I'm back from a structural-steel fabricator who marks out, saws, drills and burns every beam by hand. They want an H-beam CNC plasma cutting line: a whole beam goes in and comes out cut to length, with copes, holes and weld bevels up to 45 degrees. Other shops are asking too, so plan for 30 lines a year.

**The work**
- H and I beams from IPE 200 up to 1,150 mm deep and 450 mm across the flange
- up to 12 m long, 5 t, steel to 30 mm thick
- lengths right to 2 mm over 12 m
- beams moved at 5 m/min or better

**The site**
- A bay 33 m long and 10.5 m wide; the crane passes at 4.5 m. An ordinary slab, no pits, 20 t in all.
- Roller tops at 800 mm, to match their saw's conveyors.
- Beams arrive and leave on one side, from an aisle. The set-down place must lie at least 3.5 m off the cutting line, and the crane must not have to wait.
- 380 V three-phase, 95 kW connected load, air at 6 bar.
- The torch with its lead puts 5 kg on the cutting head.

**People**
- Welders work next to it, so arc glare and fume must stay inside. No arc with a door open; emergency stops at the operator's place and at the loading and unloading ends.
- Their own fitters will look after it in a dusty hall. They want wearing parts from catalogues and slag taken out without a crane.

**Price**
A middle-priced machine. They compare it with a saw-and-drill line, so cost counts, but not ahead of accuracy.

**Our shop**
We saw, cut, fold and weld steel, with a little machining. We can't mill a long frame after welding, and our wall sheets are 2,500 x 1,250 mm at most.

The designer's answer:

## How the beam lies

A beam 1,150 deep standing on its flange would top out at 1,950 mm and could tip. Lying with its web level, it is only 450 high. So the web lies flat, the flanges stand upright, and every beam's far flange runs along one datum line.

The worst load is 5 t, or 49 kN. A 12 m beam lies on 17 or 18 infeed rollers when it is loaded, but a stiff one may touch only two. Then 24.5 kN sits on a 108 x 6 tube between bearings 1,520 apart: 24,500 x 1,520 / 4 / 46,500 mm³ = 200 MPa, under the 235 MPa yield of S235. Turning reverses the stress, but 5 t in 30 mm steel is at least 930 deep and bears on two flanges: 10,100 x 445 / 46,500 = 97 MPa, under the roughly 170 that S235 endures.

## The beam moves, the torch stays

A gantry travelling along a resting beam would need more than 12 m of enclosure, with fume anywhere in it. Feeding the beam through takes more floor, which the bay has, but only a cabin 2.8 m long, vestibule included, needs screening.

Driven infeed rollers with a measuring wheel lose on accuracy. Two millimetres in 12 m is 1 in 6,000, so a 100 mm wheel would have to be true to 0.017 mm and never slip on scale. Instead a carriage on a rack pushes the beam's tail over idle rollers. Only the 14 outfeed rollers are driven.

Rolling at an assumed 5% takes 2.45 kN, and 0.2 m/s² on 5 t another 1.0 kN. The 2 kW servo, 40:1 gearbox and module 3 pinion give 4 kN at 100 mm/s. The claw stands 2,400 ahead of the tower, so it can push the tail 100 past the cabin's middle while the carriage stays outside.

## Gripping a web of unknown height

The gripper rises and falls 250 on a braked ball screw. Two cheeks rest on the web and stop the beam's tail, so pushing goes steel to steel. Only pulling back relies on the claw. A 100 mm cylinder gives 4.5 kN, and the 80:46 crank makes that 7.8 kN. At a friction of 0.2 on two faces this holds 3.1 kN, against 2.45 kN of rolling drag. That leaves under 0.7 kN to start 5 t backwards, so the ramp for pulling back is held to 0.13 m/s². Friction and drag are both assumed, so the pull has to be measured on scaled webs; if the claw slips, it needs a larger cylinder. The claw is 42CrMo4.

## One torch round three faces

Three fixed torches would need three lifts and still couldn't bevel. A robot beside the beam would have to span the 1,766 mm between the two outside torch positions, plus its own stand-off. A bridge with three slides and two rotary axes does it with one torch.

- **Bridge:** a 200 x 250 x 10 box sags 0.036 mm under the 125 kg saddle and ram (1,230 x 2,850³ / (48 x 210,000 x 7.8e7)). Its two drives give 2 kN; moving about 460 kg at 1 m/s² needs 0.46 kN.
- **Saddle:** 0.13 kN needed, 0.8 kN given.
- **Ram:** about 100 kg, so 1.0 kN against 1.35 kN. On a 10 mm lead that is 1.6 N m at the 4 N m brake.
- **Torch tilt:** all 5 kg at the tip is 15 N m against 30. The swivel axis is vertical and carries no weight moment; it has 80 N m.

The tip lies 300 below the tilt axis. With the torch upright on the web, the arm then passes at least 28 above a 450 flange. The cutting frame stands free of the cabin, so slamming doors don't reach the cut.

## Sideways, over the rollers

Drag chains would have to stand above the rollers to transfer and below them to feed, so the whole strand would have to rise. Instead each of eight strands, four a side of the cabin, has a trolley with a screw jack. Its bar rises from 765 to 845, clear of the 800 pass line.

With a 12 m beam off centre, the worst of four jacks carries 34%, or 16.7 kN, against 20 kN rated, as long as their bars are level and the beam is straight. Narrow beams ride up to 195 off the jack, so two 49.5 mm pins take the moment: 16.7 x 0.195 / 2 = 1.6 kN m each, about 140 MPa in C45, which yields at about 305. The M20 screw joint between pin and bar has still to be worked out for that moment. Bare steel guides would wear and are in no catalogue, so each holds two bronze bushes, bonded in after welding.

The infeed trolleys push the lifted beam square against fixed stops, back off 30 and set it on the datum. In the cabin, two pneumatic vices keep it against rollers.

## Glare, fume and slag

The cabin has strip curtains at both openings, dark panes and coded door sensors. The curtains end 5 above the rollers; at 855, clear of the chain guards' height, they would leave 55. Below them the arc would show down to the vestibule's sill, and at the infeed down to the floor. So a sheet cut round the side beams closes each opening up to the rollers. A 4,200 m³/h fan draws 0.5 m/s through what stays open, even with the curtains aside (1.17 m³/s / 2.3 m²). The 315 duct runs at 15 m/s. Six 15 m² cartridges see 0.78 m/min. Slag falls into a wheeled bin, 760 wide, that rolls out through a 976 doorway.

## Thirty lines, and no milling after welding

Nothing here repays a die. Frames are sawn S235 box section, which also keeps the line under 20 t; brackets and covers are cut and folded; rollers are sawn tube with turned journals. The strand tracks and trolleys are S355. Milling is kept mostly to small wrist and saddle parts, in 6061 to save moving weight.

Since long frames stay as welded, rails and racks sit on welded pads and are shimmed true. The feed rail comes in three lengths of 5,504, each exactly four racks of 146 teeth, so the tooth pitch carries over the joints. Wall sheets are seamed to suit 2,500 x 1,250.

Guides, racks, gearboxes, servos, reducers, jacks, bearings, bushes, chains, strip curtains and cartridges are catalogue parts.

## Leads through turning joints

Where cables cross a slide, they run in a loop, 95 to 170 in radius. The torch lead coils three turns inside the ram as slack for the ±180° swivel, then passes down through the hollow reducer in a sleeve that keeps it off the fast shaft. Two brushes on the cabin's rollers take the cutting current, so it doesn't cross their bearings. A stiff, bowed beam may miss both rollers, so a sprung contact on the beam itself must be added.

## Assembly and service

Anchor the cutting frame, then fit rails, bridge, saddle, ram and wrist. Level the rollers. Place the strands, trolleys and chains. Fit the vices. Join the feed rail and run the carriage on. Then come cabin, collector, duct, cables and the stop-circuit test. The sheets under the curtains slide on over the side beams' ends, from the gaps between the roller modules. Cartridges lift out upwards once the collector's roof and pulse tank are off; dust leaves in a drawer.

## Check against the brief

- **Sections:** met, except for an IPE 200, which needs loose shoes that aren't in the model yet. Vices close on 180 to 1,280; the opening is 520 above the rollers. At their lowest the gripper's cheeks stop 5.5 above an IPE 200's web (858.3 - 852.8), so they still push it, but the claw would lift its tail as it shuts. Two loose 5 mm shoes, each with a clamp screw, must come with the line; under the cheeks' toes they leave 0.5.
- **12 m, 5 t:** met on the rollers and the feed. Missed on the jacks: rolling tolerance, 1 in 1,000, lets a 12 m beam bow 12 mm, and a stiff one can then load one of them past its 20 kN even on level bars. Each jack needs disc springs under its bar to share the load, and a load cell that halts lift and travel at 20 kN; a bowed 5 t beam must then pass. The springs' rate and travel have still to be worked out, and so has the room for springs and cell between ram and bar.
- **Bevels to 45°:** missed on some columns. The torch tilts 100° each way, but at 45° the arm dips between flanges higher than about 340. It then needs roughly 410 between them to reach both halves of the web, and the clamp keeps the torch 42 off the flanges. To the buyer: are such webs bevelled at 45°? If so, the tip must lie about 400 below the tilt axis, (225 + 55) / 0.707, on a longer bridge. Such a torch must cross a 450 flange tilted: upright and fully raised, its tip hangs at 1,640 - 400 = 1,240, and the flange tops out at 1,250.
- **30 mm steel, 2 mm on length:** to be tested.
- **Speed:** met; 6 m/min feeding, 9.5 on the outfeed, 8 sideways.
- **Space:** met; 29.2 x 9.4 m and 4.0 m high. A full 12 m beam clear of the cabin sticks out to 31.4 m. The control cabinet isn't drawn and still needs a place.
- **Mass:** met on an estimate of 17 t. **Slab without pits:** met; everything stands on the floor.
- **Roller height, 800:** met.
- **Set-down distance:** met, 4.14 m for a beam 1,150 deep, with all strands on the aisle's side. **Crane not kept waiting:** met; the strands' tops, at 770, hold the next beam while one is cut.
- **Power:** not shown. 33 kW are motors, and the 300 A source's 100 A at 380 V is 66 kVA: 99 in all, before losses and controls, against 95. Its maker must give its input in kW; if that passes 62 less those losses and controls, we need a smaller source.
- **Air:** met; the cylinder forces are worked at 6 bar.
- **Torch load:** met.
- **Stops and door interlock:** provided, to be tested. **Glare:** to be tested. Under the curtains a slit of 10 stays open (805 - 795), and over each side beam one of 22 (718.8 - 696.8), which a bearing's foot covers only in part. At the infeed there are also 36 between the roller in the wall and each of its bearings (742 - 706), 17 beyond each bearing (795 - 778), and 15 over the floor, where an earth lead passes. The glare left there and beside a beam has to be measured. **Fume:** to be tested.
- **Slag without a crane:** met. **Catalogue wearing parts:** met, except for the claw, its cheeks and their shoes, the roller tubes and the lift pins, which we make. Will the buyer take these as spares from us?
- **Price:** not costed; that has to be done before release.

Trade-offs, some still open:
- The torch lead must be a slim 20 mm water-cooled one, for a 32 mm throat. Its maker must confirm 300 A at that size and a bend radius of 64, or the reducer and the ram round the coil must grow.
- The gantry's rails and racks have no bellows, so they need regular cleaning; if the buyer's fitters can't promise that, bellows must be added.
- The vices pull 3.2 kN together; sliding 5 t needs about 10 kN, so they only guide.
- The tilt axis has no hard stop, only its encoder and brake; the swivel has only its encoder. Both need stops just past their travel.
- Low down and at the ends of travel the wrist can reach the cabin's rollers; soft limits must prevent it, and have still to be set.
- The connector box is listed as one unit; we build it up from a catalogue enclosure, sockets, earth bar, filter-regulator and valve island.

The model that follows has neither the jacks' springs and load cells, nor the shoes for an IPE 200, nor the wrist's hard stops, the beam's sprung contact or the longer torch reach yet. It can't be released before the buyer and the makers of source and torch lead have answered, the price and the lift pins' screw joint are worked out, and the springs, cells, shoes, stops and contact are in, with the longer reach if such webs are bevelled at 45°.

design.py (build123d, millimetres) builds the pieces and their assembly, and ends with product, the parts list, where each made piece names the folder of its shop programs. Its other words: bodies: what moves as one, the first standing still; joins: how the copies of a body hold; joints: a tree, each at 0 in the pose drawn; loops: pins that close a linkage; couples: gears, screws, belts and cables; cables: drawn only; order: each copy with the way it comes from, and how far; show: about six seconds of the product at work; stands: false if it is held, hung or bolted down; mounted: what a wall, door or bench holds; carries: the load of its use; yearly: how many are made in a year; spec: the ratings, loads, sizes and flows of such a product; drives: what moves each axis; tools: tool points with their payload. Part 1 of 6:

FILE: design.py
"""H-beam CNC plasma coping line. x runs along the line toward the infeed, y away from the operator; the origin lies under the middle of the cabin."""

import math
from contextlib import contextmanager
from itertools import product as grid

from build123d import *


def span(size, middle=0):
    return middle - size / 2, middle + size / 2


def corners(a, b):
    """The four points of a rectangular hole pattern."""
    return list(grid(span(a), span(b)))


def circle(d, count, start=0):
    """The points of a bolt circle."""
    turns = [math.radians(start + 360 * k / count) for k in range(count)]
    return [(d / 2 * math.cos(turn), d / 2 * math.sin(turn)) for turn in turns]


def row(count, pitch, middle=0):
    return [middle + pitch * (k - (count - 1) / 2) for k in range(count)]


def shifted(points, u, v):
    return [(a + u, b + v) for a, b in points]


UP, DOWN, EAST, WEST, NORTH, SOUTH = (0, 0, 1), (0, 0, -1), (1, 0, 0), (-1, 0, 0), (0, 1, 0), (0, -1, 0)
SIDES = (-1, 1)
PASS_LINE = 800  # top of the rollers
DATUM_Y = 600  # the far flange of every beam runs along this line
SKIN = 2  # covers and wall sheets
EDGE_BREAK = 0.3  # cut edges of sheet and plate are dressed by hand before folding and coating; drawn square

# Standard fasteners, by thread; every thread on a part that moves or shakes is set with medium threadlocker
SCREW_STANDARD = {"Cap screw": "ISO4762", "Bolt": "ISO4017", "Flat screw": "ISO10642", "Washer screw": "socket screw with captive lock washer DIN 6900", "Flange bolt": "serrated flange bolt DIN 6921"}
CLEAR = {3: 3.4, 4: 4.5, 5: 5.5, 6: 6.6, 8: 9, 10: 11, 12: 13.5, 16: 17.5, 20: 22}
CAP_HEAD = {3: (5.5, 2.5), 4: (7, 3), 5: (8.5, 4), 6: (10, 5), 8: (13, 6), 10: (16, 8), 12: (18, 10), 16: (24, 14)}  # ISO 4762: head, key
FLAT_HEAD = {12: (26.9, 8), 20: (40.3, 12)}  # ISO 10642: head, key
HEX_HEAD = {6: (10, 4, 5.2), 8: (13, 5.3, 6.8), 10: (16, 6.4, 8.4), 12: (18, 7.5, 10.8), 16: (24, 10, 14.8), 20: (30, 12.5, 18)}  # ISO 4017 and 4032: flats, head, nut
WASHERS = {4: (9, 2), 5: (10, 2), 6: (12, 3), 8: (16, 2)}  # DIN 6900: diameter and height of the captive washers
EARTH_STUD_L, EARTH_Z = 24, 200  # each frame has an earth stud

# Levelling feet
FOOT_D, FOOT_STUD, FOOT_TOP = 120, 24, 150
SOLE_Z, SOLE_T = 95, 25  # the tapped plate under each leg
LEG_Z = SOLE_Z + SOLE_T

# Bought axis parts
GUIDE = {25: (23, 22, 6, 9, (84, 48, 40), 35, 8), 30: (28, 26, 8, 12, (97, 60, 45), 40, 10), 35: (34, 29, 8, 12, (112, 70, 55), 50, 12)}  # rail width, height, screw, counterbore depth; block, its hole square and thread depth
RAIL_PITCH, RACK_PITCH = {25: 60, 30: 80, 35: 80}, 125  # rails and racks are shimmed true on their pads, which aren't milled after welding
RAIL_HOLE = {25: 7, 30: 9, 35: 9}  # screw holes of HGR rails
SERVO = {60: (50, 70, 5, 14, 30), 80: (70, 90, 6, 19, 35), 130: (110, 145, 8, 22, 55)}  # flange: pilot, bolt circle, screw, shaft, shaft length
SERVO_FLANGE_T = 10
GEARBOX = {2: (80, 80, 100, 6, 20, 100, 80, 20), 3: (115, 110, 130, 8, 25, 150, 130, 25)}  # module: body, pilot, bolt circle, screw, shaft, length, servo flange, its plate
GEARBOX_FLANGE = {2: (90, 10), 3: (120, 15)}  # square and thickness; the mesh is set in the play of its holes
RACK = {2: (24, 6, -14, 65), 3: (29, 8, -16.5, 80)}  # module: square, screw, screw line behind the pitch line, gearbox face above the rack's seat
PINION_TEETH, PINION_HUB, BACKLASH = {2: 25, 3: 30}, 12, 0.2
BALL_SCREW_D, NUT_D, NUT_PCD, NUT_REACH, NUT_BRACKET_T, NUT_BRACKET_BOLTS = 25, 40, 51, 66, 30, 40  # flange nut DIN 69051
TAIL_BEARING, TAIL_SEAT_D = (17, 35, 10), 35.06  # 6003, bonded in with retaining compound
BUFFER_Z, BUFFER_L, BUFFER_POST, BUFFER_BOLTS = 20, 30, (40, 55, 35), [(-30, y) for y in span(30)]
SWITCH, SWITCH_HOLES, FLAG, FLAG_GAP, TRIP = (40, 18, 12), span(20), (40, 10, 160), 4, 5  # a flag covers its switch TRIP past the range, before the buffer
SUPPORT_H, SUPPORT_HOLES, SHELF_PLATE_T = 100, corners(92, 92), 20

# Cutting frame and gantry, with the torch over the origin
COLUMN, COLUMN_X, GIRDER, GIRDER_Y, GIRDER_TOP, BASE_PLATE = (150, 150, 10), 1050, (150, 200, 10), 1400, 1970, (260, 360, 25)
Y_PAD, Y_RAIL_L, Y_RAIL_Y, Y_RACK_Y, Y_RACK_TEETH, Y_RANGE = (120, 20), 1200, 1425, 1342, 144, (-400, 400)
Y_BLOCKS, Y_MIDDLE, Y_PINION_X = 270, 297, 520
Y_SEAT = GIRDER_TOP + Y_PAD[1]
TRUCK_X, TRUCK_Y, TRUCK_T = (100, 590), (1260, 1470), 20
Y_SWITCH_AT = (560, GIRDER_Y + GIRDER[0] / 2 - FLAG_GAP - SWITCH[0] / 2)
BRIDGE, BRIDGE_L, BRIDGE_Z = (200, 250, 10), 2920, Y_SEAT + RACK[2][3]
X_PAD, X_RAIL_L, X_RAIL_Y, X_RAILS, X_BLOCKS, X_RANGE = (50, 16), 2480, 45, 170, (-135, 225), (-1000, 1000)
X_RACK_X, X_RACK_Y, X_RACK_TEETH = 262, -115, 344
X_SEAT, X_MIDDLE_Z, X_RACK_Z = Y_MIDDLE - BRIDGE[0] / 2 - X_PAD[1], BRIDGE_Z + BRIDGE[1] / 2, BRIDGE_Z + BRIDGE[1] + X_PAD[1]
SADDLE_T, SADDLE_SINK, SADDLE_Y, DECK_T, DECK_BOLTS = 25, 7, (-185, 270), 20, row(4, 90, -30)
SADDLE_X, SADDLE_Z = X_SEAT - GUIDE[25][4][2] - SADDLE_T, (BRIDGE_Z + 5, X_RACK_Z + RACK[2][3] - DECK_T)
DECK, X_SWITCHES = (190, 150), (-173, 130)  # the deck's depth and far edge
X_SWITCH_X = SADDLE_X + DECK[0] - SWITCH[0] / 2
Z_RAILS, Z_BLOCKS, Z_SCREW, Z_NUT_Z, Z_RANGE = 120, (2105, 2305), (SADDLE_X - NUT_REACH, 150), 2115, (-800, 100)
RAM, RAM_L, RAM_PLATE, RAM_Z, RAM_FOOT_T, RAM_SHELF = (120, 120, 6), 1200, (180, 16), 1950, 12, 1020
RAM_STOP, RAM_STOP_H = (Z_SCREW[0] + 45, Z_SCREW[1]), 35  # the nut bracket runs between two of these
BOARD, BOARD_AT, BOARD_HOLES, BOARD_LIFT, BOARD_PLUGS = (100, 70, 1.6), (230, 40), corners(90, 60), 10, row(4, 13)
TROUGH, TROUGH_BRACKET = (140, 60, 4), (60, 100, 4)  # channel for the cable loops; its bracket's width, leg and thickness
Y_TROUGH_L, Y_TROUGH_AT = 760, (80, GIRDER_Y + (GIRDER[0] + TROUGH[0]) / 2 + FLAG[1] + 4, GIRDER_TOP - 20)
X_TROUGH_L, X_TROUGH_AT = 2400, (Y_MIDDLE + (BRIDGE[0] + TROUGH[0]) / 2 + 2, 0, BRIDGE_Z + BRIDGE[1] - 15)
CABLE_REST_Z, CABLE_REST_BOLTS = 2514, span(30, 2310)  # the X loop ends and the Z loop begins on this rest

# Wrist
WAVE_GEAR = {"A": (142, 22, 132, 110, 36, 100, 5, 45, 36), "B": (90, 17, 84, 70, 20, 62, 3, 30, 21)}  # sizes 32 and 20: case, its height and bolt circle; output, its height and bolt circle; screw; input shaft, hollow
BELT_CENTRES, PULLEY_TEETH, BELT_PITCH, PULLEY_Z = {"A": 111.4, "B": 149.1}, (40, 20), 5, 13  # HTD 375-5M and 450-5M
CASE_T, CASE_FLOOR, PULLEY_PORT = 40, 12, 68
A_CASE_BOLTS = [(-140, -45), (-140, 45), (-45, -72), (-45, 72), (40, -72), (40, 72)]
A_FLANGE_Z = RAM_Z - RAM_FOOT_T - CASE_T - WAVE_GEAR["A"][1] - WAVE_GEAR["A"][4]
A_TO_B, B_TO_TIP, ARM_X, ARM_W, ARM_TOP_T = 300, 300, -160, 110, 25
B_Z, ARM_BOLTS, ARM_COVER_BOLTS = A_FLANGE_Z - A_TO_B, shifted(corners(20, 76), ARM_X - CASE_T / 2, 0), [*grid(span(90), (45, 200)), (0, -49)]
ADAPTER_T, BREAKAWAY_L, BREAKAWAY_PCD, TORCH_D, CLAMP, CLAMP_BOLTS = 14, 64, 78, 50, (90, 44), 70
SENSOR_X = 95
BELT_MOTOR_PORT = SERVO[60][0] + 1.6  # on M4 screws the servo slides 0.75 each way to tension its belt
SLEEVE = (35, 1, 117)  # keeps the leads off the A gear's fast shaft
SLEEVE_SEAT, BELL_D, BELL_R = 12, 32, 12  # below the sleeve's seat the leads slide over a bell mouth

# Roller conveyors
LONG_X, SHORT_X, INNER_X = (-9680, -6780, -2570, 2570, 6780, 9680, 12580), 4605, 900  # middles of the modules
LONG_MODULE, SHORT_MODULE = (2160, 1680, 4), (900, 520, 2)  # length, leg pitch, rollers
ROLLER_D, ROLLER_WALL, ROLLER_FACE, ROLLER_PITCH, JOURNAL_D = 108, 6, 1400, 638, 40
ROLLER_Z = PASS_LINE - ROLLER_D / 2
PILLOW_H, PILLOW_BOLTS, PILLOW_FOOT, PILLOW_RING = 49.2, 137, 17, 49  # UCP208
SIDE_BEAM, SIDE_Y = (100, 140, 12), 760
SIDE_TOP = ROLLER_Z - PILLOW_H
SIDE_BOTTOM, SIDE_OUT = SIDE_TOP - SIDE_BEAM[1], SIDE_Y + SIDE_BEAM[0] / 2
MODULE_LEG, MODULE_TIE, STRETCHER, STRETCHER_Z, CAP_T = (120, 100, 5), (100, 100, 5), (60, 100, 4), 320, 4
SHOULDER = SIDE_Y - PILLOW_RING / 2 - ROLLER_FACE / 2  # from the tube's end to the bearing
IDLE_END, DRIVE_END, PLUG_DEPTH = 90, 200, 16
KEY_W, KEY_H, KEY_L, KEY_SEAT = 12, 8, 50, 5  # DIN 6885 for a 40 shaft
CHAIN_12B = (17, 103.7, 16, 11.7, 22)  # teeth, pitch diameter, plate height, inner and outer width
CHAIN_Y, CHAIN_ROWS = 865, 40
ROLLER_MOTOR_BACK, ROLLER_MOTOR_Z, ROLLER_MOTOR_PCD, ROLLER_MOTOR_PILOT, MOTOR_PLATE_T = 396, 465, 130, 110, 10  # IEC B5 flange 160
GUARD_TOP, GUARD_SKIRT, GUARD_INSET = 850, 660, 60
GUARD_POST_L = GUARD_TOP - SKIN - SIDE_TOP
GUARD_Y = (715, SIDE_OUT + GUARD_POST_L + SKIN)
DRIVE_GUARD, DRIVE_GUARD_X, DRIVE_POSTS, DRIVE_POST_Z = (620, 285, 150), 150, (-130, 400), 600  # from the motor
DRIVE_GUARD_Z = GUARD_SKIRT - 1 - DRIVE_GUARD[1] / 2
LONG_POSTS, SHORT_POSTS = 1280, 300

# Cross transfer strands; y is measured from the outer pair of legs
STRAND_X = (3880, 5330, 8230, 11130)  # on both sides of the cabin
STRANDS = sorted(side * x for x in STRAND_X for side in SIDES)
STRAND_Y, STRAND_W, STRAND_TOP, STRAND_BAY, STRAND_BAYS = -4945, 380, 770, 1475, 4
STRAND_L = STRAND_BAY * STRAND_BAYS
TRACK, STRAND_LEG, STRAND_TIE, CONDUIT = (60, 120, 6), (60, 100, 4), (80, 80, 4), (60, 40, 3)
TRACK_BOTTOM, STRAND_LEG_X, STRAND_TIE_Z, CONDUIT_X = STRAND_TOP - TRACK[1], (STRAND_W - STRAND_LEG[0]) / 2, 175, 85
SHELF, SHELF_TOP, SHELF_DEPTH, SHELF_T = (STRAND_W, 480), 510, 115, 3
CHAIN_16B, CHAIN_PIN_HOLE, DOG_Y, DOG_L = (24, 194.6, 21, 17, 32), 8.5, 120, 80
HAUL_X, HAUL_Z, IDLER_Y, HAUL_Y = 70, 550, 270, 5750  # the chain's plane and its two shafts
HAUL_PLATE_X, HAUL_PCD, HAUL_PILOT, HANGER_X, HANGER_T, TAKE_UP_X = 30, 130, 110, 130, 10, 164
AXLE_D, AXLE_L, HANGER_HALF, HANGER_FLANGE = 40, 364, 80, 65
INSERT_RING, INSERT_D = 54, 80  # the idler's insert bearing 208: inner ring and outside
TROLLEY, TROLLEY_Y, TROLLEY_Z, TROLLEY_T, TROLLEY_RANGE = (249, 700, 150), 1180, 600, 10, (-350, 4100)  # its side rollers have 1.6 of play between the tracks' webs
WHEEL_D, WHEEL_BASE, TRACK_STOP = 100, 580, (40, 20, 70)
WHEEL_Z = TRACK_BOTTOM + TRACK[2] + WHEEL_D / 2
JACK_X, JACK_HOLES, JACK_STROKE, JACK_RAM = -20, corners(70, 110), 80, 36
LIFT_BAR, LIFT_BAR_Z, LIFT_PINS, LIFT_PIN_D, LIFT_PIN_L, BUSH_D = (120, 1300, 40), 725, 560, 50, 225, 60
LIFT_PIN_PLAY = 0.5  # in its bushes, as their guides stay as welded
LIFT_GUIDE, LIFT_PIN_THREAD = (88, 108), (20, 35)  # the guide's diameter and height; the pin's thread and its depth
LIFT_BUSH, LIFT_BUSH_SEAT = (55, 50), 55.1  # outside and length; two are bonded into each guide with retaining compound
DATUM_STOP, DATUM_STOP_Y, DATUM_STOP_TOP = (12, 120, 230), DATUM_Y + 30, 900  # the infeed trolleys square a lifted beam on these, then back off to the datum
STOP_STRANDS, STOP_PLATE, STOP_BOX, STOP_LUG_T, STOP_BOLTS = (2, 8), (110, 80, 10), (70, 70, 55), 4, [(x, 0) for x in span(90)]  # emergency stops at the outer ends of these strands

# Guide vices in the cabin
STOCK, STOCK_WEB, STOCK_FLANGE, STOCK_X = (1000, 400), 16, 20, (-3000, 2100)  # the beam on the rollers
VICE_BED, VICE_RAIL_L, VICE_RAIL_Y, VICE_RANGE, VICE_BLOCKS = (240, 1800, 20), 1320, -190, (-280, 820), 110
VICE_Z, VICE_ROD_Z, VICE_BRACKET_Y, GUIDE_ROLLER_D, DATUM_ROLLERS = SIDE_TOP + VICE_BED[2], 758, 560, 100, 160
JAW, JAW_Y = (110, 200, 20), DATUM_Y - STOCK[0] - GUIDE_ROLLER_D / 2
JAW_TOP = VICE_Z + GUIDE[25][4][2] + JAW[2]
VICE_CYLINDER, GRIP_CYLINDER = (63, 75, 56.5, 8, 1230), (100, 115, 89, 10, 130)  # ISO 15552: bore, square, hole square, screw, length
BRUSH_X, BRUSH_Y, BRUSH_W, BRUSH_FOOT, BRUSH_HOLES = 90, 470, 90, 12, span(114)  # the cutting current leaves by a roller's tube, not by its bearings

# Feed rail
RAIL_X, RAIL_Y, RAIL_LENGTHS, FEED_RACK_TEETH = 1350, 1550, 3, 146
FEED_RACK_L = FEED_RACK_TEETH * 3 * math.pi
FEED_RAIL_L, RAIL_L = 2 * FEED_RACK_L, 4 * FEED_RACK_L
FEED_RACKS, FEED_RAILS = row(4, FEED_RACK_L), row(2, FEED_RAIL_L)  # butted end to end on each length
RAIL_BEAM, RAIL_BEAM_Z, RAIL_FLANGE, RAIL_FLANGE_BOLTS = (300, 300, 8), 710, (400, 300, 20), corners(350, 200)
RAIL_GAUGE, RAIL_PAD, RACK_PAD, FEED_RACK_Y = 220, (60, 20), (110, 20), 1516
RAIL_SEAT, RAIL_UNDER = RAIL_BEAM_Z + RAIL_BEAM[1] / 2 + RAIL_PAD[1], RAIL_BEAM_Z - RAIL_BEAM[1] / 2
PEDESTALS, PEDESTAL_BASE, PEDESTAL_FEET, PEDESTAL_W, PEDESTAL_T = (-2350, 250, 2350), (520, 620), corners(420, 520), (400, 260), 8
TROUGH_Z, TROUGH_BRACKETS, FEED_CABLES_Y = 800, row(11, 500), 1305

# Feed carriage and gripper
CARRIAGE_X, CARRIAGE_Y, CARRIAGE_BLOCKS, FEED_PINION_X, FEED_RANGE = (4300, 6000), (640, 1740), (4400, 5830), 5350, (-2200, 11750)
FEED_BUFFER_Z, OVERRUN, FEED_SWITCH_AT, FEED_FLAG_Z = 88, 15, (5000, 1721), 820
CARRIAGE_TOP = RAIL_SEAT + RACK[3][3]
CARRIAGE_CHAMFER = 2  # round the plate's outline and windows, on both faces
PINION_GUARD_H = 16  # leaves 10 over rack and rails, too little for a finger
TOWER, TOWER_X, TOWER_FACE, TOWER_TOP, TOWER_PLATE = (300, 200, 8), 4500, 650, 1680, (320, 20)
HOOD_BOX, HOOD_BOX_Y, HOOD_BOX_TOP, HOOD_BOX_SKIRT = (450, 500), 700, 2030, 1150
LIFT_CABLE_Y, LIFT_CABLE_HOLE = 200, 36
LIFT_RAILS, LIFT_RAIL_L, LIFT_RAIL_Z, LIFT_BLOCKS, LIFT_NUT_Z, LIFT_RANGE = 220, 650, 1335, (1200, 1420), 1460, (-150, 100)
WEB_Z, SLIDE_T, GRIP_BAR, GRIP_BAR_END = PASS_LINE + STOCK[1] / 2, 20, (120, 120, 6), 4750
SLIDE_Y = TOWER_FACE - GUIDE[25][4][2] - SLIDE_T
GRIP_Y, GRIP_RISE = SLIDE_Y - GRIP_BAR[0] / 2, 80  # the bar runs above the web
CLAW_PIVOT, CLAW_T, CHEEK_T, CHEEK_Z, NOSE_X, END_PLATE_T = (30, 0), 15, 12, (-40, 60), 180, 12  # from the beam's tail
CLAW_RANGE, CLAW_PLAY, CLAW_PIN_L, CLEVIS_L, GRIP_ROD_OUT = (-18, 20), 0.8, 40, 64, 70  # it takes webs of 3 to 30
CLEVIS_W, CLEVIS_PIN_D = 32, 16  # DIN 71752 G 16 x 32
CLAW_EYE, CLAW_EYE_Z, CLAW_TOP = (22, 16.2), GRIP_RISE + 2.7, GRIP_RISE + 25  # a closed slot, which keeps the clevis pin as the claw leans
TAIL_PLATE, TAIL_BOLTS = (180, 140), corners(155, 100)
GRIP_PLAY = 0.3  # round the beam's tail, until the claw draws the toes down
GRIP_RANGE = [(GRIP_RISE - CLAW_PIVOT[1]) * math.tan(math.radians(angle)) for angle in CLAW_RANGE]

# Cabin; its walls are pieced from sheets of 2500 x 1250 at most
CABIN_X, CABIN_Y, EAVES, EAVE_R, SEAM = 1250, 2050, 2900, 50, 2  # half length, half width
STUD, TAPPED_STUD, SLIM_STUD, KEY_HOLE = (60, 60, 4), (60, 60, 6), (60, 20, 2), 14  # the frame behind the sheets, and the holes that its screws go in by
STUD_X, STUD_Y = CABIN_X - SKIN - STUD[0] / 2, CABIN_Y - SKIN - STUD[0] / 2
FASCIA_Z, WAIST_Z, DOOR_H, DOOR_W, PILLAR_Y = 2000, 2380, 1850, 700, -1805
PORCH_X, PORCH_Y, PORCH_H, PORCH_R, PORCH_SEAMS = -1580, -1690, 1880, 120, (-1035, 1447)  # the vestibule
MOUTH_Y, MOUTH_Z, CURTAIN_Z, CURTAIN_STRIP, CURTAIN_BOLTS = 1050, (270, 1320), PASS_LINE + 5, 100, row(5, 480)
APRON_TOP, APRON_FEET, APRON_RECESS = PASS_LINE - 5, (240, 15), 795  # the sheets under the curtains: front and rear foot; half the recess for the roller in the rear wall
HOOD_X, HOOD_LINE, HOOD_SEAMS = 1238, [(-1650, EAVES), (-1650, 3020), (-1020, 3370), (1400, 3370), (1780, 3100), (1780, EAVES)], (-900, 300, 1300)
HOOD_TOP, HOOD_BOLTS = HOOD_LINE[2][1], row(4, 800, 65)
HOOD_HOLE = 8  # oversize under the washers of the hood's M6 screws, for the scatter of so long a row
PANE, PANE_AT, DOOR_T, DOOR_GAP, DOOR_BLOCKS, HANDLE_L, HANDLE_AT = (500, 1480), (380, 950), 36, 15, (240, 480), 320, (70, 945)
DOOR_Y, DOOR_TRAVEL = 29 - CABIN_Y, STUD_X - STUD[0] / 2 - DOOR_W
DOOR_GUIDE_L, DOOR_SWITCH_AT, DOOR_HANGER_TOP = 160, (sum(DOOR_BLOCKS) / 2, 14), 64  # from the header's middle
DOOR_HANGER_L, DOOR_STOP_Y = 400, 10 - STUD_Y  # each hanger shuts against a stop on the header
PANEL, PANEL_AT, PANEL_TILT, PANEL_ARM_X, SCREEN, SCREEN_Z = (550, 480, 90), (-610, -2290, 1085), 10, -740, (370, 300), 35
PANEL_ARM, PANEL_REACH = (140, 80, 4), -CABIN_Y - PANEL_AT[1] - PANEL[2] / math.cos(math.radians(PANEL_TILT))
PANEL_BACK_T, SCREEN_REAR, VESA_100 = 4, 40, corners(100, 100)  # the screen's rear housing and its standard mount
BUTTONS, BUTTON_Z, BUTTON_HOLE, BUTTON_DEPTH = row(6, 65, 10), -180, 22.5, 50
AIR_INLET, LIGHT_X, LIGHT_Z, LIGHT_LEAD_Z, LIGHT_BOLTS = (-1055, 190), -1340, (50, 1560), 90, [(z, 0) for z in row(3, 650)]
LIGHT_SLOT = (10, CLEAR[5])  # the middle screw locates the lamp, the outer two sit in slots
LEAD_PORT, LEAD_PORT_D, CONNECTOR_BOX, CONNECTOR_AT, CONNECTOR_BOLTS = (-600, 600), 80, (500, 400, 180), (600, 900), corners(440, 340)  # in the far wall
BIN, BIN_Z, BIN_T, BIN_GAUGE, BIN_WHEEL_BASE, CASTOR_D = (760, 1400, 230), 130, 4, 600, 1200, 100  # the slag bin
BIN_TRACK, BIN_WHEELS = (50, 25, 4), corners(BIN_GAUGE, BIN_WHEEL_BASE)

# Fume collector and duct
COLLECTOR_AT, COLLECTOR_HALF, COLLECTOR_H, COLLECTOR_FLOOR = (-2600, 3270), 575, 2170, 60
FRONT_SEAMS, SIDE_SEAM, LOUVRE, LOUVRE_AT, LOUVRE_PITCH, LOUVRE_SLANT = (100, 265), 255, (520, 34), (-290, 690), 85, -31
CORNER_AT = COLLECTOR_HALF - SKIN - STUD[0] / 2
PARTITION_X, FAN_DECK_Z, TUBE_SHEET_Z, DECK_SHEET_T, FLOOR_T, INLET_T = -180, 1500, 1850, 8, 4, 4  # inside
CARTRIDGE_ROWS = row(3, 350, 20)
CARTRIDGE, CARTRIDGES, FAN_AT, FAN_D, FAN_BOLTS = (325, 660), list(grid((10, 370), CARTRIDGE_ROWS)), (-378, 0), 340, corners(320, 320)
DRAWER, DRAWER_X, TANK_X = (640, 1040, 180), 170, 190
TANK_BOLTS, TANK_SLOT = [(0, y) for y in span(1000)], (10, CLEAR[6])  # the pulse tank is ordered with slotted feet
FAN_LEAD_Z, VALVE_LEADS_Y, VALVE_LEADS_HOLE = 1100, 370, 50
INLET_X = COLLECTOR_HALF - SKIN + INLET_T
DUCT_D, DUCT_WALL, ELBOW_R, COLLAR_L, RING_W, DUCT_INLET = 315, 1, 400, 30, 40, (0, 100)
RISER_X, DUCT_LOW, RISER_JOINTS, RUN_FIRST = -1375, 640, (1800, 2370, 2560), 950
RISER_Z = (DUCT_LOW + ELBOW_R, *RISER_JOINTS, HOOD_TOP + COLLAR_L)
DUCT_RUN = Vector(DUCT_INLET[0] - RISER_X, DUCT_INLET[1] - COLLECTOR_AT[1])
SOURCE, SOURCE_AT = (1100, 650, 1050), (500, 3000)  # plasma source behind the cabin
FIELD_BOX, FIELD_BOX_AT = (250, 600, 550), (11530, -1180)  # beside the last infeed strand

# Cables and hoses; the links of the drag chains round their loops are left out
TRUNK_CABLE, TORCH_LEAD, WORK_LEAD, MOTOR_CABLE, SERVO_CABLE, B_CABLE = 28, 20, 16, 12, 10, 8
SIGNAL_CABLE, EARTH_LEAD, SENSOR_CABLE, BUTTON_LEAD, AIR_HOSE = 8, 6, 5, 3, 8
AIR_MAIN = 12  # soft polyamide 12 x 9, from the inlet cock under the left door to the connector box
IN_SLEEVE = {"torch": (2, 5.5), "B": (-7, -9), "breakaway": (3, -12.5), "laser": (11, -7)}
COIL, COIL_TURNS, COIL_PITCH, COIL_TOP = 72, 3, 220, 2820  # the torch lead's slack for A and B lies coiled in the ram
BEND_RATIO, LANE_PITCH = 3.2, 13
Y_LOOP, X_LOOP, Z_LOOP, FEED_LOOP = (-60, 170), (-920, 110), (3160, 110), (11950, 95)  # where each loop turns, and its radius
FLOOR_LANE_X, FLOOR_LANE_Y, EARTH_LANE_Y, WALL_GAP_Y = -800, 1120, 1023, 14 - CABIN_Y


# ---------------------------------------------------------------- features

def across(axis, level):
    """The sketch plane across an axis: (y, z) for X, (x, z) for Y, (x, y) for Z."""
    return {"X": Plane.YZ.offset(level), "Y": Plane.XZ.offset(-level), "Z": Plane.XY.offset(level)}[axis]


def pull(sketch, axis, reach, mode=Mode.ADD):
    extrude(sketch, reach[1] - reach[0], dir={"X": EAST, "Y": NORTH, "Z": UP}[axis], mode=mode)


def block(x, y, z, mode=Mode.ADD):
    with Locations((min(x), min(y), min(z))):
        Box(abs(x[1] - x[0]), abs(y[1] - y[0]), abs(z[1] - z[0]), align=Align.MIN, mode=mode)


def notch(x, y, z):
    block(x, y, z, Mode.SUBTRACT)


def boss(axis, reach, d, points=((0, 0),), mode=Mode.ADD):
    with BuildSketch(across(axis, reach[0])) as plan:
        with Locations(*points):
            Circle(d / 2)
    pull(plan.sketch, axis, reach, mode)


def holes(axis, reach, d, points=((0, 0),)):
    boss(axis, reach, d, points, Mode.SUBTRACT)


def pad(axis, reach, size, radius=0, points=((0, 0),), mode=Mode.ADD):
    with BuildSketch(across(axis, reach[0])) as plan:
        with Locations(*points):
            RectangleRounded(*size, radius) if radius else Rectangle(*size)
    pull(plan.sketch, axis, reach, mode)


def window(axis, reach, size, radius=0, points=((0, 0),)):
    pad(axis, reach, size, radius, points, Mode.SUBTRACT)


def slots(axis, reach, size, points, angle=0, mode=Mode.SUBTRACT):
    with BuildSketch(across(axis, reach[0])) as plan:
        with Locations(*points):
            SlotOverall(*size, rotation=angle)
    pull(plan.sketch, axis, reach, mode)


def prism(axis, reach, outline, radius=0, mode=Mode.ADD):
    """An outline pulled along an axis; a corner (u, v, r) has a radius of its own."""
    with BuildSketch(across(axis, reach[0])) as plan:
        with BuildLine():
            Polyline(*[point[:2] for point in outline], close=True)
        make_face()
        for point in outline:
            if r := point[2] if len(point) > 2 else radius:
                fillet(plan.vertices().sort_by_distance((*point[:2], 0))[0], r)
    pull(plan.sketch, axis, reach, mode)


def hexagon(reach, flats, mode=Mode.ADD):
    with BuildSketch(across("Z", reach[0])) as plan:
        RegularPolygon(flats / 2, 6, major_radius=False)
    pull(plan.sketch, "Z", reach, mode)


def lathe(profile):
    """A profile of (diameter, z) revolved about Z."""
    with BuildSketch(Plane.XZ) as half:
        with BuildLine():
            Polyline(*[(d / 2, z) for d, z in profile], close=True)
        make_face()
    revolve(half.sketch, Axis.Z)


def tube(axis, reach, section):
    """Hollow section EN 10210 (width, height, wall), corner radius 1.5 walls."""
    w, h, wall = section
    with BuildSketch(across(axis, reach[0])) as plan:
        RectangleRounded(w, h, 1.5 * wall)
        RectangleRounded(w - 2 * wall, h - 2 * wall, 0.5 * wall, mode=Mode.SUBTRACT)
    pull(plan.sketch, axis, reach)


def fold_section(plane, line, t):
    """The section of a folded sheet whose left face follows the line; a corner (u, v, r) has its own inside radius."""
    points = [Vector(*point[:2]) for point in line]
    ways = [(b - a).normalized() for a, b in zip(points, points[1:])]
    rights = [Vector(way.Y, -way.X) for way in ways]
    with BuildSketch(plane) as section:
        with BuildLine():
            for depth in (0, t):
                last = points[0] + rights[0] * depth
                for k in range(1, len(points) - 1):
                    inside = line[k][2] if len(line[k]) > 2 else bend_radius(t)
                    turn = math.atan2(ways[k - 1].cross(ways[k]).Z, ways[k - 1].dot(ways[k]))
                    back = (inside + t * (turn < 0)) * math.tan(abs(turn) / 2)
                    start, end = points[k] - ways[k - 1] * back + rights[k - 1] * depth, points[k] + ways[k] * back + rights[k] * depth
                    Line(last, start)
                    TangentArc(start, end, tangent=ways[k - 1])
                    last = end
                Line(last, points[-1] + rights[-1] * depth)
            for k in (0, -1):
                Line(points[k], points[k] + rights[k] * t)
        make_face()
    return section.sketch


def bend_radius(t):
    return t if t < 6 else 1.5 * t


def folded(axis, reach, line, t=SKIN):
    pull(fold_section(across(axis, reach[0]), line, t), axis, reach)


def tray(size, depth, t=SKIN, rims=(EAST, NORTH, WEST, SOUTH)):
    """A sheet on z = 0 with its rims folded up, relieved at the corners."""
    back = bend_radius(t) + t + 1
    x = [s * (size[0] / 2 - back * (way in rims)) for s, way in zip(SIDES, (WEST, EAST))]
    y = [s * (size[1] / 2 - back * (way in rims)) for s, way in zip(SIDES, (SOUTH, NORTH))]
    block(x, y, (0, t))
    for way in rims:
        edge = (way[0] * size[0] + way[1] * size[1]) / 2
        line = [(edge - math.copysign(back, edge), 0), (edge, 0), (edge, depth)]
        folded("Y" if way[0] else "X", y if way[0] else x, line[::-1] if edge > 0 else line, t)


def teeth(reach, count, root_d, tip_d):
    """A ring of sprocket or pulley teeth about Z."""
    with BuildSketch(across("Z", reach[0])) as plan:
        flanks = [circle(d, count, 360 / count * part) for d, part in ((root_d, -0.3), (tip_d, -0.1), (tip_d, 0.1), (root_d, 0.3))]
        Polygon(*[point for tooth in zip(*flanks) for point in tooth], align=None)
    pull(plan.sketch, "Z", reach)


def loop(reach, centres, inner_d, outer_d):
    """A closed band round two like wheels, one at the origin and one along x."""
    with BuildSketch(across("Z", reach[0])) as plan:
        with Locations((centres / 2, 0)):
            SlotCenterToCenter(centres, outer_d)
            SlotCenterToCenter(centres, inner_d, mode=Mode.SUBTRACT)
    pull(plan.sketch, "Z", reach)


# ---------------------------------------------------------------- standard parts

def cut_tube(axis, reach, section):
    with BuildPart() as piece:
        tube(axis, reach, section)
    return piece.part


def make_cap_screw(d, length):
    head, key = CAP_HEAD[d]
    with BuildPart() as screw:
        boss("Z", (-length, 0), d)
        boss("Z", (0, d), head)
        hexagon((d / 2, d), key, Mode.SUBTRACT)
    return screw.part


def make_bolt(d, length):
    flats, head, _ = HEX_HEAD[d]
    with BuildPart() as bolt:
        boss("Z", (-length, 0), d)
        hexagon((0, head), flats)
    return bolt.part


def make_flat_screw(d, length):
    head, key = FLAT_HEAD[d]
    with BuildPart() as screw:
        lathe([(0, -length), (d, -length), (d, (d - head) / 2), (head, 0), (0, 0)])
        hexagon((-d / 3, 0), key, Mode.SUBTRACT)
    return screw.part


def make_washer_screw(d, length):
    (head, key), (washer, t) = CAP_HEAD[d], WASHERS[d]
    with BuildPart() as screw:
        lathe([(0, t - length), (d, t - length), (d, 0), (washer, 0), (washer, t), (head, t), (head, t + d), (0, t + d)])
        hexagon((t + d / 2, t + d), key, Mode.SUBTRACT)
    return screw.part


def make_flange_bolt(d, length):
    with BuildPart() as bolt:
        lathe([(0, -length), (d, -length), (d, 0), (2 * d + 2, 0), (2 * d + 2, 2), (d, 4), (0, 4)])
        hexagon((0, d), d + 4)
    return bolt.part


def make_earth_stud():
    with BuildPart() as stud:
        lathe([(0, 0), (24, 0), (24, 14), (8, 14), (8, EARTH_STUD_L), (0, EARTH_STUD_L)])
        hexagon((14, EARTH_STUD_L - 2), 13)
    return stud.part


def key_size(shaft):
    """DIN 6885: the key's width, and how far it stands out of the shaft."""
    return (5, 2) if shaft <= 17 else (6, 2.5) if shaft <= 22 else (8, 3)


def shaft_key(shaft, reach):
    w, out = key_size(shaft)
    block((0, shaft / 2 + out), span(w - 0.04), reach)


def keyway(shaft, reach):
    w, out = key_size(shaft)
    notch((0, shaft / 2 + out + 0.3), span(w), reach)


def make_set_screw(d, length):
    with BuildPart() as screw:
        boss("Z", (-length, 0), d)
        hexagon((-d / 2, 0), d / 2, Mode.SUBTRACT)
    return screw.part


def make_nut(d):
    flats, _, height = HEX_HEAD[d]
    with BuildPart() as nut:
        hexagon((0, height), flats)
        holes("Z", (0, height), d)
    return nut.part


def make_levelling_foot():
    with BuildPart() as foot:
        lathe([(0, 0), (FOOT_D, 0), (FOOT_D, 10), (FOOT_STUD, 24), (FOOT_STUD, FOOT_TOP), (0, FOOT_TOP)])
        hexagon((SOLE_Z - 20, SOLE_Z), 36)  # lock nut
    return foot.part


def grommet(hole, t):
    with BuildPart() as ring:
        lathe([(hole - 10, -t / 2 - 3), (hole + 12, -t / 2 - 3), (hole + 12, -t / 2), (hole, -t / 2), (hole, t / 2), (hole + 4, t / 2), (hole, t / 2 + 3), (hole - 10, t / 2 + 3)])
    return ring.part


def roller_chain(centres, size):
    """Side plates on the sprockets' shoulders, the teeth between them."""
    _, pitch_d, plate_h, inner_w, outer_w = size
    with BuildPart() as chain:
        loop(span(outer_w), centres, pitch_d + plate_h - 4, pitch_d + plate_h)
        for side in SIDES:
            loop(span((outer_w - inner_w) / 2, side * (outer_w + inner_w) / 4), centres, pitch_d - plate_h, pitch_d + plate_h)
    return chain.part


def sprocket_row(z, size):
    count, pitch_d, plate_h, inner_w, outer_w = size
    boss("Z", span(outer_w, z), pitch_d - plate_h - 0.2)
    teeth(span(inner_w - 1, z), count, pitch_d - plate_h + 4, pitch_d + plate_h - 6)


# ---------------------------------------------------------------- guides, racks, servos and screws

def rail_holes(size, length):
    return row(int((length - 40) // RAIL_PITCH[size]) + 1, RAIL_PITCH[size])


def block_holes(size, middles):
    return [point for middle in middles for point in shifted(corners(GUIDE[size][5], GUIDE[size][5]), *middle)]


def rail_outline(size, play=0):
    w, h = GUIDE[size][0] / 2 + play, GUIDE[size][1]
    half = [(w, 0), (w, h - 15), (w - 3, h - 12), (w - 3, h - 9), (w, h - 6), (w, h + play)]
    return half + [(-u, v) for u, v in reversed(half)]


def guide_rail(size, length):
    _, h, screw, sunk = GUIDE[size][:4]
    fixings = [(x, 0) for x in rail_holes(size, length)]
    with BuildPart() as rail:
        prism("X", span(length), rail_outline(size))
        holes("Z", (0, h), RAIL_HOLE[size], fixings)
        holes("Z", (h - sunk, h), CAP_HEAD[screw][0] + 1, fixings)
    return rail.part


def guide_block(size):
    _, _, screw, _, (length, w, h), _, depth = GUIDE[size]
    with BuildPart() as runner:
        block(span(length - 24), span(w), (6, h))
        block(span(length), span(w - 2), (6, h - 3))  # end caps and wipers
        prism("X", span(length), rail_outline(size, 0.05), mode=Mode.SUBTRACT)
        holes("Z", (h - depth, h), screw, block_holes(size, [(0, 0)]))
    return runner.part


def make_guide_block_25():
    return guide_block(25)


def make_guide_block_30():
    return guide_block(30)


def make_guide_block_35():
    return guide_block(35)


def rack_holes(module, count):
    return row(int((count * module * math.pi - 60) // RACK_PITCH) + 1, RACK_PITCH)


def gear_rack(module, count):
    """Along x, the pitch line on y = 0, a gap at x = 0."""
    side, screw, line, _ = RACK[module]
    pitch, lean, root = math.pi * module, math.tan(math.radians(20)), -1.25 * module
    flanks = [(x + s * (pitch / 4 - y * lean), y) for x in row(count, pitch) for s, y in ((-1, root), (-1, module), (1, module), (1, root))]
    end, fixings = count * pitch / 2, [(x, line) for x in rack_holes(module, count)]
    with BuildPart() as rack:
        with BuildSketch():
            Polygon((-end, root), (-end, module - side), (end, module - side), (end, root), *reversed(flanks), align=None)
        extrude(amount=side)
        holes("Z", (0, side), CLEAR[screw], fixings)
        holes("Z", (side - screw - 1, side), CAP_HEAD[screw][0] + 1, fixings)
    return rack.part


def pinion_r(module):
    return module * PINION_TEETH[module] / 2


def pinion(module):
    """Involute teeth of 20 degrees; the hub lies below z = 0."""
    count, r, bore, width = PINION_TEETH[module], pinion_r(module), GEARBOX[module][4], RACK[module][0]
    base = r * math.cos(math.radians(20))

    def flank(k, side, radius):
        unwound = [math.tan(a) - a for a in (math.radians(20), math.acos(min(base / radius, 1)))]
        turn = 2 * math.pi * k / count + side * ((math.pi * module / 2 - BACKLASH) / (2 * r) + unwound[0] - unwound[1])
        return radius * math.cos(turn), radius * math.sin(turn)

    with BuildPart() as wheel:
        with BuildSketch():
            with BuildLine():
                for k in range(count):
                    for side in SIDES:
                        ThreePointArc(*[flank(k, side, radius) for radius in (base, r, r + module)])
                    Line(flank(k, -1, r + module), flank(k, 1, r + module))
                    Polyline(flank(k, 1, base), flank(k, 1, r - 1.25 * module), flank(k + 1, -1, r - 1.25 * module), flank(k + 1, -1, base))
            make_face()
        extrude(amount=width)
        boss("Z", (-PINION_HUB, 0), bore + 20)
        holes("Z", (-PINION_HUB, width), bore)
        keyway(bore, (-PINION_HUB, width))
        holes("X", (-bore, 0), 6, [(0, -PINION_HUB / 2)])
    return wheel.part


def make_gantry_pinion():
    return pinion(2)


def make_feed_pinion():
    return pinion(3)


def servo_holes(flange):
    return circle(SERVO[flange][1], 4, 45)


def servo(flange, length):
    """The flange on z = 0, the body below it, encoder and plugs at the back."""
    pilot, pcd, screw, shaft, _ = SERVO[flange]
    with BuildPart() as motor:
        pad("Z", (25 - length, 0), (flange, flange), flange / 16)
        window("Z", (-length, -SERVO_FLANGE_T), (flange / 2, flange / 2), 4, corners(*[pcd * math.sqrt(0.5) - CAP_HEAD[screw][0] - 2 + flange / 2] * 2))
        boss("Z", (-length, 25 - length), flange - 8)
        block((0, flange / 2 + 14), span(22), (4 - length, 45 - length))
        boss("Z", (0, 3), pilot - 0.03)
        holes("Z", (-SERVO_FLANGE_T, 0), CLEAR[screw], servo_holes(flange))
        holes("Z", (20 - length, 3), shaft + 0.1)
        holes("Z", (35 - length, -15), flange / 2 + 1)
    return motor.part


def servo_rotor(flange, length):
    shaft, out = SERVO[flange][3:]
    with BuildPart() as rotor:
        boss("Z", (20.1 - length, out), shaft)
        boss("Z", (35.1 - length, -15.1), flange / 2)
        shaft_key(shaft, (out - 20, out - 1))
    return rotor.part


def make_feed_servo():
    return servo(130, 200)


def make_feed_servo_rotor():
    return servo_rotor(130, 200)


def make_gantry_servo():
    return servo(80, 120)


def make_gantry_servo_rotor():
    return servo_rotor(80, 120)


def make_brake_servo():
    return servo(80, 144)


def make_brake_servo_rotor():
    return servo_rotor(80, 144)


def make_a_servo():
    return servo(60, 105)


def make_a_servo_rotor():
    return servo_rotor(60, 105)


def make_b_servo():
    return servo(60, 110)


def make_b_servo_rotor():
    return servo_rotor(60, 110)


def gearbox_holes(module):
    return circle(GEARBOX[module][2], 4, 45)


def gearbox_seat(reach, module, middle):
    """The holes that a plate needs for this gearbox."""
    holes("Z", reach, GEARBOX[module][1] + 3, [middle])
    holes("Z", reach, GEARBOX[module][3], shifted(gearbox_holes(module), *middle))


def gearbox(module):
    (d, pilot, _, screw, shaft, length, flange, _), (square, t) = GEARBOX[module], GEARBOX_FLANGE[module]
    with BuildPart() as case:
        boss("Z", (-length, 0), d)
        boss("Z", (0, 3), pilot)
        pad("Z", (-t, 0), (square, square), 8)
        pad("Z", (-length, 30 - length), (flange, flange), flange / 16)
        holes("Z", (-length, 4 - length), SERVO[flange][0])
        holes("Z", (-length, 3), shaft + 10.1)
        holes("Z", (8 - length, -20), d - 24)
        holes("Z", (-t, 0), CLEAR[screw], gearbox_holes(module))
        holes("Z", (-length, 18 - length), SERVO[flange][2], servo_holes(flange))
    return case.part


def gearbox_output(module):
    d, shaft, end = GEARBOX[module][0], GEARBOX[module][4], RACK[module][3] - 1
    shoulder = end - RACK[module][0] - PINION_HUB
    with BuildPart() as carrier:
        lathe([(0, -50), (d - 24.2, -50), (d - 24.2, -20.1), (shaft + 10, -20.1), (shaft + 10, shoulder), (shaft, shoulder), (shaft, end), (0, end)])
        shaft_key(shaft, (shoulder + 3, end - 3))
    return carrier.part


def gearbox_input(module):
    d, length, flange = GEARBOX[module][0], *GEARBOX[module][5:7]
    shaft, out = SERVO[flange][3:]
    with BuildPart() as sun:
        boss("Z", (8.1 - length, -50.1), d - 24.2)
        holes("Z", (-length, out + 2 - length), shaft + 0.02)
        keyway(shaft, (-length, out + 2 - length))
    return sun.part


def make_gantry_gearbox():
    return gearbox(2)


def make_gantry_gearbox_output():
    return gearbox_output(2)


def make_gantry_gearbox_input():
    return gearbox_input(2)


def make_feed_gearbox():
    return gearbox(3)


def make_feed_gearbox_output():
    return gearbox_output(3)


def make_feed_gearbox_input():
    return gearbox_input(3)


def ball_screw(length, tail=0):
    """Its shoulder lies on z = 0, under the support's bearings."""
    with BuildPart() as screw:
        lathe([(0, -length), (BALL_SCREW_D, -length), (BALL_SCREW_D, 0), (20, 0), (20, 40), (14, 40), (14, 62), (0, 62)])
        if tail:
            boss("Z", (-length - tail, -length), TAIL_BEARING[0] + 0.01)  # k5 seat
    return screw.part


def make_ball_nut():
    with BuildPart() as nut:
        boss("Z", (-60, 0), NUT_D - 0.03)
        boss("Z", (0, 10), 62)
        holes("Z", (-60, 10), BALL_SCREW_D + 0.1)
        holes("Z", (0, 10), CLEAR[6], circle(NUT_PCD, 4, 45))
    return nut.part


def make_nut_bracket():
    with BuildPart() as bracket:
        prism("Z", (-NUT_BRACKET_T, 0), [(-35, -35, 12), (NUT_REACH, -35), (NUT_REACH, 35), (-35, 35, 12)])
        holes("Z", (-NUT_BRACKET_T, 0), NUT_D + 0.6)  # the nut is lined up with the screw, then tightened
        holes("Z", (-18, 0), 6, circle(NUT_PCD, 4, 45))
        holes("X", (NUT_REACH - 24, NUT_REACH), 8, [(y, -NUT_BRACKET_T / 2) for y in span(NUT_BRACKET_BOLTS)])
    return bracket.part


def make_screw_support():
    with BuildPart() as housing:
        pad("Z", (0, 12), (110, 110), 8)
        pad("Z", (0, SUPPORT_H), (80, 80), 8)
        holes("Z", (0, 40), 33)
        holes("Z", (3, 31), 47)
        holes("Z", (36, SUPPORT_H), 56)
        holes("Z", (SUPPORT_H - 4, SUPPORT_H), SERVO[80][0])
        window("X", span(80), (40, 44), 6, [(0, 63)])
        holes("Z", (0, 12), CLEAR[8], SUPPORT_HOLES)
        holes("Z", (SUPPORT_H - 14, SUPPORT_H), 6, servo_holes(80))
    return housing.part


def make_screw_support_rings():
    with BuildPart() as rings:
        lathe([(20, 0), (32, 0), (32, 3.05), (46.9, 3.05), (46.9, 30.95), (32, 30.95), (32, 40), (20, 40)])
    return rings.part


def make_coupling():
    with BuildPart() as coupling:
        lathe([(14, 42), (40, 42), (40, 57), (34, 57), (34, 70), (40, 70), (40, 86), (19.02, 86), (19.02, 64), (14, 64)])
        keyway(SERVO[80][3], (64, 86))
        holes("X", (-20, 0), 6, [(0, 50), (0, 77)])
    return coupling.part


def make_limit_switch():
    with BuildPart() as switch:
        block(span(SWITCH[0]), span(SWITCH[1]), (0, SWITCH[2]))
        holes("Z", (0, SWITCH[2]), CLEAR[4], [(x, 0) for x in SWITCH_HOLES])
    return switch.part


def make_limit_flag():
    with BuildPart() as flag:
        block(span(FLAG[0]), (0, FLAG[1]), (0, FLAG[2]))
    return flag.part


def flag_stations(switch, reach):
    return [switch + limit + side * (TRIP + FLAG[0] / 2) for side, limit in zip(SIDES, reach)]


def buffer_station(rail_length):
    return rail_length / 2 + BUFFER_L + 2


def buffer_holes(rail_length):
    return [(side * (buffer_station(rail_length) - x), y) for side in SIDES for x, y in BUFFER_BOLTS]


def make_buffer():
    with BuildPart() as buffer:
        lathe([(0, -16), (10, -16), (10, 0), (34, 0), (34, 6), (30, BUFFER_L), (0, BUFFER_L)])
    return buffer.part


def make_buffer_post():
    with BuildPart() as post:
        block((-BUFFER_POST[0], 0), span(BUFFER_POST[1]), (0, BUFFER_POST[2]))
        holes("Z", (0, BUFFER_POST[2]), CLEAR[8], BUFFER_BOLTS)
        holes("X", (-20, 0), 10, [(0, BUFFER_Z)])
    return post.part


# ---------------------------------------------------------------- cutting frame and gantry

def make_column():
    return cut_tube("Z", (0, GIRDER_TOP - GIRDER[1] - BASE_PLATE[2]), COLUMN)


def make_girder():
    return cut_tube("X", span(2 * COLUMN_X + COLUMN[0] + 40), GIRDER)


def make_frame_tie():
    return cut_tube("Y", span(2 * GIRDER_Y - GIRDER[0]), GIRDER)


def make_column_base():
    with BuildPart() as base:
        pad("Z", (0, BASE_PLATE[2]), BASE_PLATE[:2], 20)
        holes("Z", (0, BASE_PLATE[2]), CLEAR[20], corners(180, 280))  # floor anchors
    return base.part


def make_frame_gusset():
    with BuildPart() as gusset:
        prism("Y", span(12), [(0, -25), (25, 0), (300, 0), (300, -25), (25, -300), (0, -300)])
    return gusset.part


def make_y_pad():
    with BuildPart() as bar:
        block((-460, 1060), span(Y_PAD[0]), span(Y_PAD[1]))
        holes("Z", span(Y_PAD[1]), 8, [(Y_MIDDLE + x, Y_RAIL_Y - GIRDER_Y) for x in rail_holes(30, Y_RAIL_L)] + shifted(buffer_holes(Y_RAIL_L), Y_MIDDLE, Y_RAIL_Y - GIRDER_Y))
        holes("Z", span(Y_PAD[1]), 6, [(Y_PINION_X + x, Y_RACK_Y - RACK[2][2] - GIRDER_Y) for x in rack_holes(2, Y_RACK_TEETH)])
    return bar.part


def make_y_rail():
    return guide_rail(30, Y_RAIL_L)


def make_y_rack():
    return gear_rack(2, Y_RACK_TEETH)


def trough(length, section=TROUGH):
    w, h, wall = section
    with BuildPart() as channel:
        block(span(length), span(w), (0, h))
        notch(span(length), span(w - 2 * wall), (wall, h))
    return channel.part


def make_y_trough():
    return trough(Y_TROUGH_L)


def make_x_trough():
    return trough(X_TROUGH_L)


def make_trough_bracket():
    w, leg, t = TROUGH_BRACKET
    with BuildPart() as bracket:
        folded("X", span(w), [(-TROUGH[0], 0), (0, 0), (0, -leg)], t)
    return bracket.part


def make_bridge_truck():
    with BuildPart() as truck:
        prism("Z", span(TRUCK_T), [(TRUCK_X[i], TRUCK_Y[k] - GIRDER_Y) for i, k in ((0, 0), (1, 0), (1, 1), (0, 1))], 15)
        holes("Z", span(TRUCK_T), CLEAR[8], block_holes(30, [(x, Y_RAIL_Y - GIRDER_Y) for x in span(Y_BLOCKS, Y_MIDDLE)]))
        gearbox_seat(span(TRUCK_T), 2, (Y_PINION_X, Y_RACK_Y - pinion_r(2) - GIRDER_Y))
        holes("Z", span(TRUCK_T), 4, shifted([(0, y - GIRDER_Y) for y in SWITCH_HOLES], *Y_SWITCH_AT))
    return truck.part


def make_bridge_beam():
    return cut_tube("Y", span(BRIDGE_L), BRIDGE)

def make_x_rail_pad():
    with BuildPart() as bar:
        block(span(X_RAIL_L + 160), span(X_PAD[0]), (-X_PAD[1], 0))
        holes("Z", (-X_PAD[1], 0), 6, [(x, 0) for x in rail_holes(25, X_RAIL_L)])
        holes("Z", (-X_PAD[1], 0), 8, buffer_holes(X_RAIL_L))
    return bar.part


def make_x_rack_pad():
    with BuildPart() as bar:
        block(span(2180), span(X_PAD[0], -22), (-X_PAD[1], 0))
        holes("Z", (-X_PAD[1], 0), 6, [(x, RACK[2][2]) for x in rack_holes(2, X_RACK_TEETH)])
    return bar.part


def make_x_rail():
    return guide_rail(25, X_RAIL_L)


def make_x_rack():
    return gear_rack(2, X_RACK_TEETH)


def make_saddle():
    low, high = (z - X_MIDDLE_Z for z in SADDLE_Z)
    through = (0, SADDLE_T)
    with BuildPart() as saddle:
        prism("X", through, [(SADDLE_Y[0], low, 12), (SADDLE_Y[1], low, 12), (SADDLE_Y[1], high, 12), (SADDLE_Y[0], high)])
        holes("X", through, CLEAR[6], block_holes(25, grid(X_BLOCKS, span(X_RAILS))))
        holes("X", (0, SADDLE_SINK), 11, block_holes(25, grid(X_BLOCKS, span(X_RAILS))))
        holes("X", through, CLEAR[6], block_holes(25, grid(span(Z_RAILS), [z - X_MIDDLE_Z for z in Z_BLOCKS])))
        holes("X", through, CLEAR[8], [(y, Z_NUT_Z - NUT_BRACKET_T / 2 - X_MIDDLE_Z) for y in span(NUT_BRACKET_BOLTS, Z_SCREW[1])])
        holes("Y", (SADDLE_Y[0], SADDLE_Y[0] + 16), 6, [(SADDLE_T / 2, z - X_MIDDLE_Z) for z in CABLE_REST_BOLTS])
        holes("Z", (high - 26, high), 8, [(SADDLE_T / 2, y) for y in DECK_BOLTS])
    return saddle.part


def make_saddle_deck():
    board = (BOARD_AT[0] - SADDLE_X, BOARD_AT[1])
    with BuildPart() as deck:
        prism("Z", (0, DECK_T), [(0, SADDLE_Y[0]), (DECK[0], SADDLE_Y[0], 8), (*DECK, 8), (0, DECK[1])])
        holes("Z", (DECK_T - 14, DECK_T), 4, shifted(grid(SWITCH_HOLES, X_SWITCHES), X_SWITCH_X - SADDLE_X, 0))
        gearbox_seat((0, DECK_T), 2, (X_RACK_X - pinion_r(2) - SADDLE_X, X_RACK_Y))
        holes("Z", (0, DECK_T), CLEAR[8], [(SADDLE_T / 2, y) for y in DECK_BOLTS])
        holes("Z", (DECK_T - 10, DECK_T), 3, shifted(BOARD_HOLES, *board))
        holes("Z", (DECK_T - 14, DECK_T), 4, shifted([(0, y) for y in span(120)], *board))
    return deck.part


def make_cable_rest():
    t = TROUGH_BRACKET[2]
    with BuildPart() as rest:
        folded("X", span(100), [(-100, 0), (0, 0), (0, CABLE_REST_BOLTS[0] - 15 - CABLE_REST_Z)], t)
        holes("Y", (-t, 0), CLEAR[6], [(0, z - CABLE_REST_Z) for z in CABLE_REST_BOLTS])
        slots("Z", (-t, 0), (16, 6), list(grid(span(50), row(4, 20, -58))))  # for cable ties
    return rest.part


def make_sensor_board():
    with BuildPart() as board:
        block(span(BOARD[0]), span(BOARD[1]), (0, BOARD[2]))
        holes("Z", (0, BOARD[2]), 3.2, BOARD_HOLES)
    return board.part


def make_board_spacer():
    with BuildPart() as spacer:
        hexagon((0, BOARD_LIFT), 5.5)
        boss("Z", (-6, 0), 3)
        holes("Z", (BOARD_LIFT - 7, BOARD_LIFT), 3)
    return spacer.part


def make_board_cover():
    with BuildPart() as cover:
        folded("X", span(130), [(70, 0), (45, 0), (45, 42), (-45, 42), (-45, 0), (-70, 0)])
        holes("Z", (0, SKIN), CLEAR[4], [(0, y) for y in span(120)])
    return cover.part


def make_ram_tube():
    with BuildPart() as ram:
        tube("Z", (0, RAM_L - 150), RAM)
        holes("Y", (0, RAM[1]), 5, [(-30, z) for z in row(3, 400, 510)])
    return ram.part


def make_ram_plate():
    with BuildPart() as plate:
        block((0, RAM_PLATE[1]), span(RAM_PLATE[0]), (0, RAM_L))
        holes("X", (0, RAM_PLATE[1]), 6, list(grid(span(Z_RAILS), [RAM_L / 2 + z for z in rail_holes(25, RAM_L)])))
    return plate.part


def make_ram_foot():
    through = (-RAM_FOOT_T, 0)
    with BuildPart() as foot:
        prism("Z", through, [(-160, -60), (-60, -100), (76, -100), (76, 100), (110, 125), (110, 185), (15, 185), (-60, 100), (-160, 60)], 10)
        holes("Z", through, 60)
        holes("Z", through, TAIL_BEARING[1] - 5, [Z_SCREW])
        holes("Z", (-RAM_FOOT_T, TAIL_BEARING[2] - RAM_FOOT_T), TAIL_SEAT_D, [Z_SCREW])
        holes("Z", through, 6, [RAM_STOP])
        holes("Z", through, BELT_MOTOR_PORT, [(-BELT_CENTRES["A"], 0)])
        holes("Z", through, 4, shifted(servo_holes(60), -BELT_CENTRES["A"], 0))
        holes("Z", through, CLEAR[8], A_CASE_BOLTS)
    return foot.part


def make_ram_shelf():
    with BuildPart() as shelf:
        prism("Z", (-SHELF_PLATE_T, 0), [(-58, 58, 8), (-58, RAM[1] / 2 - Z_SCREW[1]), (0, RAM[1] / 2 - Z_SCREW[1]), (0, -58), (58, -58, 8), (58, 58, 8)])
        holes("Z", (-SHELF_PLATE_T, 0), 66)
        holes("Z", (-SHELF_PLATE_T, 0), 8, SUPPORT_HOLES)
        holes("Z", (-SHELF_PLATE_T, 0), 6, [(RAM_STOP[0] - Z_SCREW[0], 0)])
    return shelf.part


def make_ram_stop():
    with BuildPart() as stop:
        lathe([(0, -10), (6, -10), (6, 0), (20, 0), (20, RAM_STOP_H), (0, RAM_STOP_H)])
    return stop.part


def make_z_rail():
    return guide_rail(25, RAM_L)


def make_z_ball_screw():
    return ball_screw(RAM_SHELF + RAM_FOOT_T - TAIL_BEARING[2], tail=TAIL_BEARING[2])


def make_z_ball_nut():
    return make_ball_nut()


def make_screw_cover():
    side, out = RAM[1] / 2, Z_SCREW[1] + 45
    with BuildPart() as cover:
        folded("Z", (30, RAM_SHELF - 30), [(90, out), (-10, out), (-10, side), (-45, side)])
        holes("Y", (side, side + SKIN), CLEAR[5], [(-30, z) for z in row(3, 400, 510)])
    return cover.part
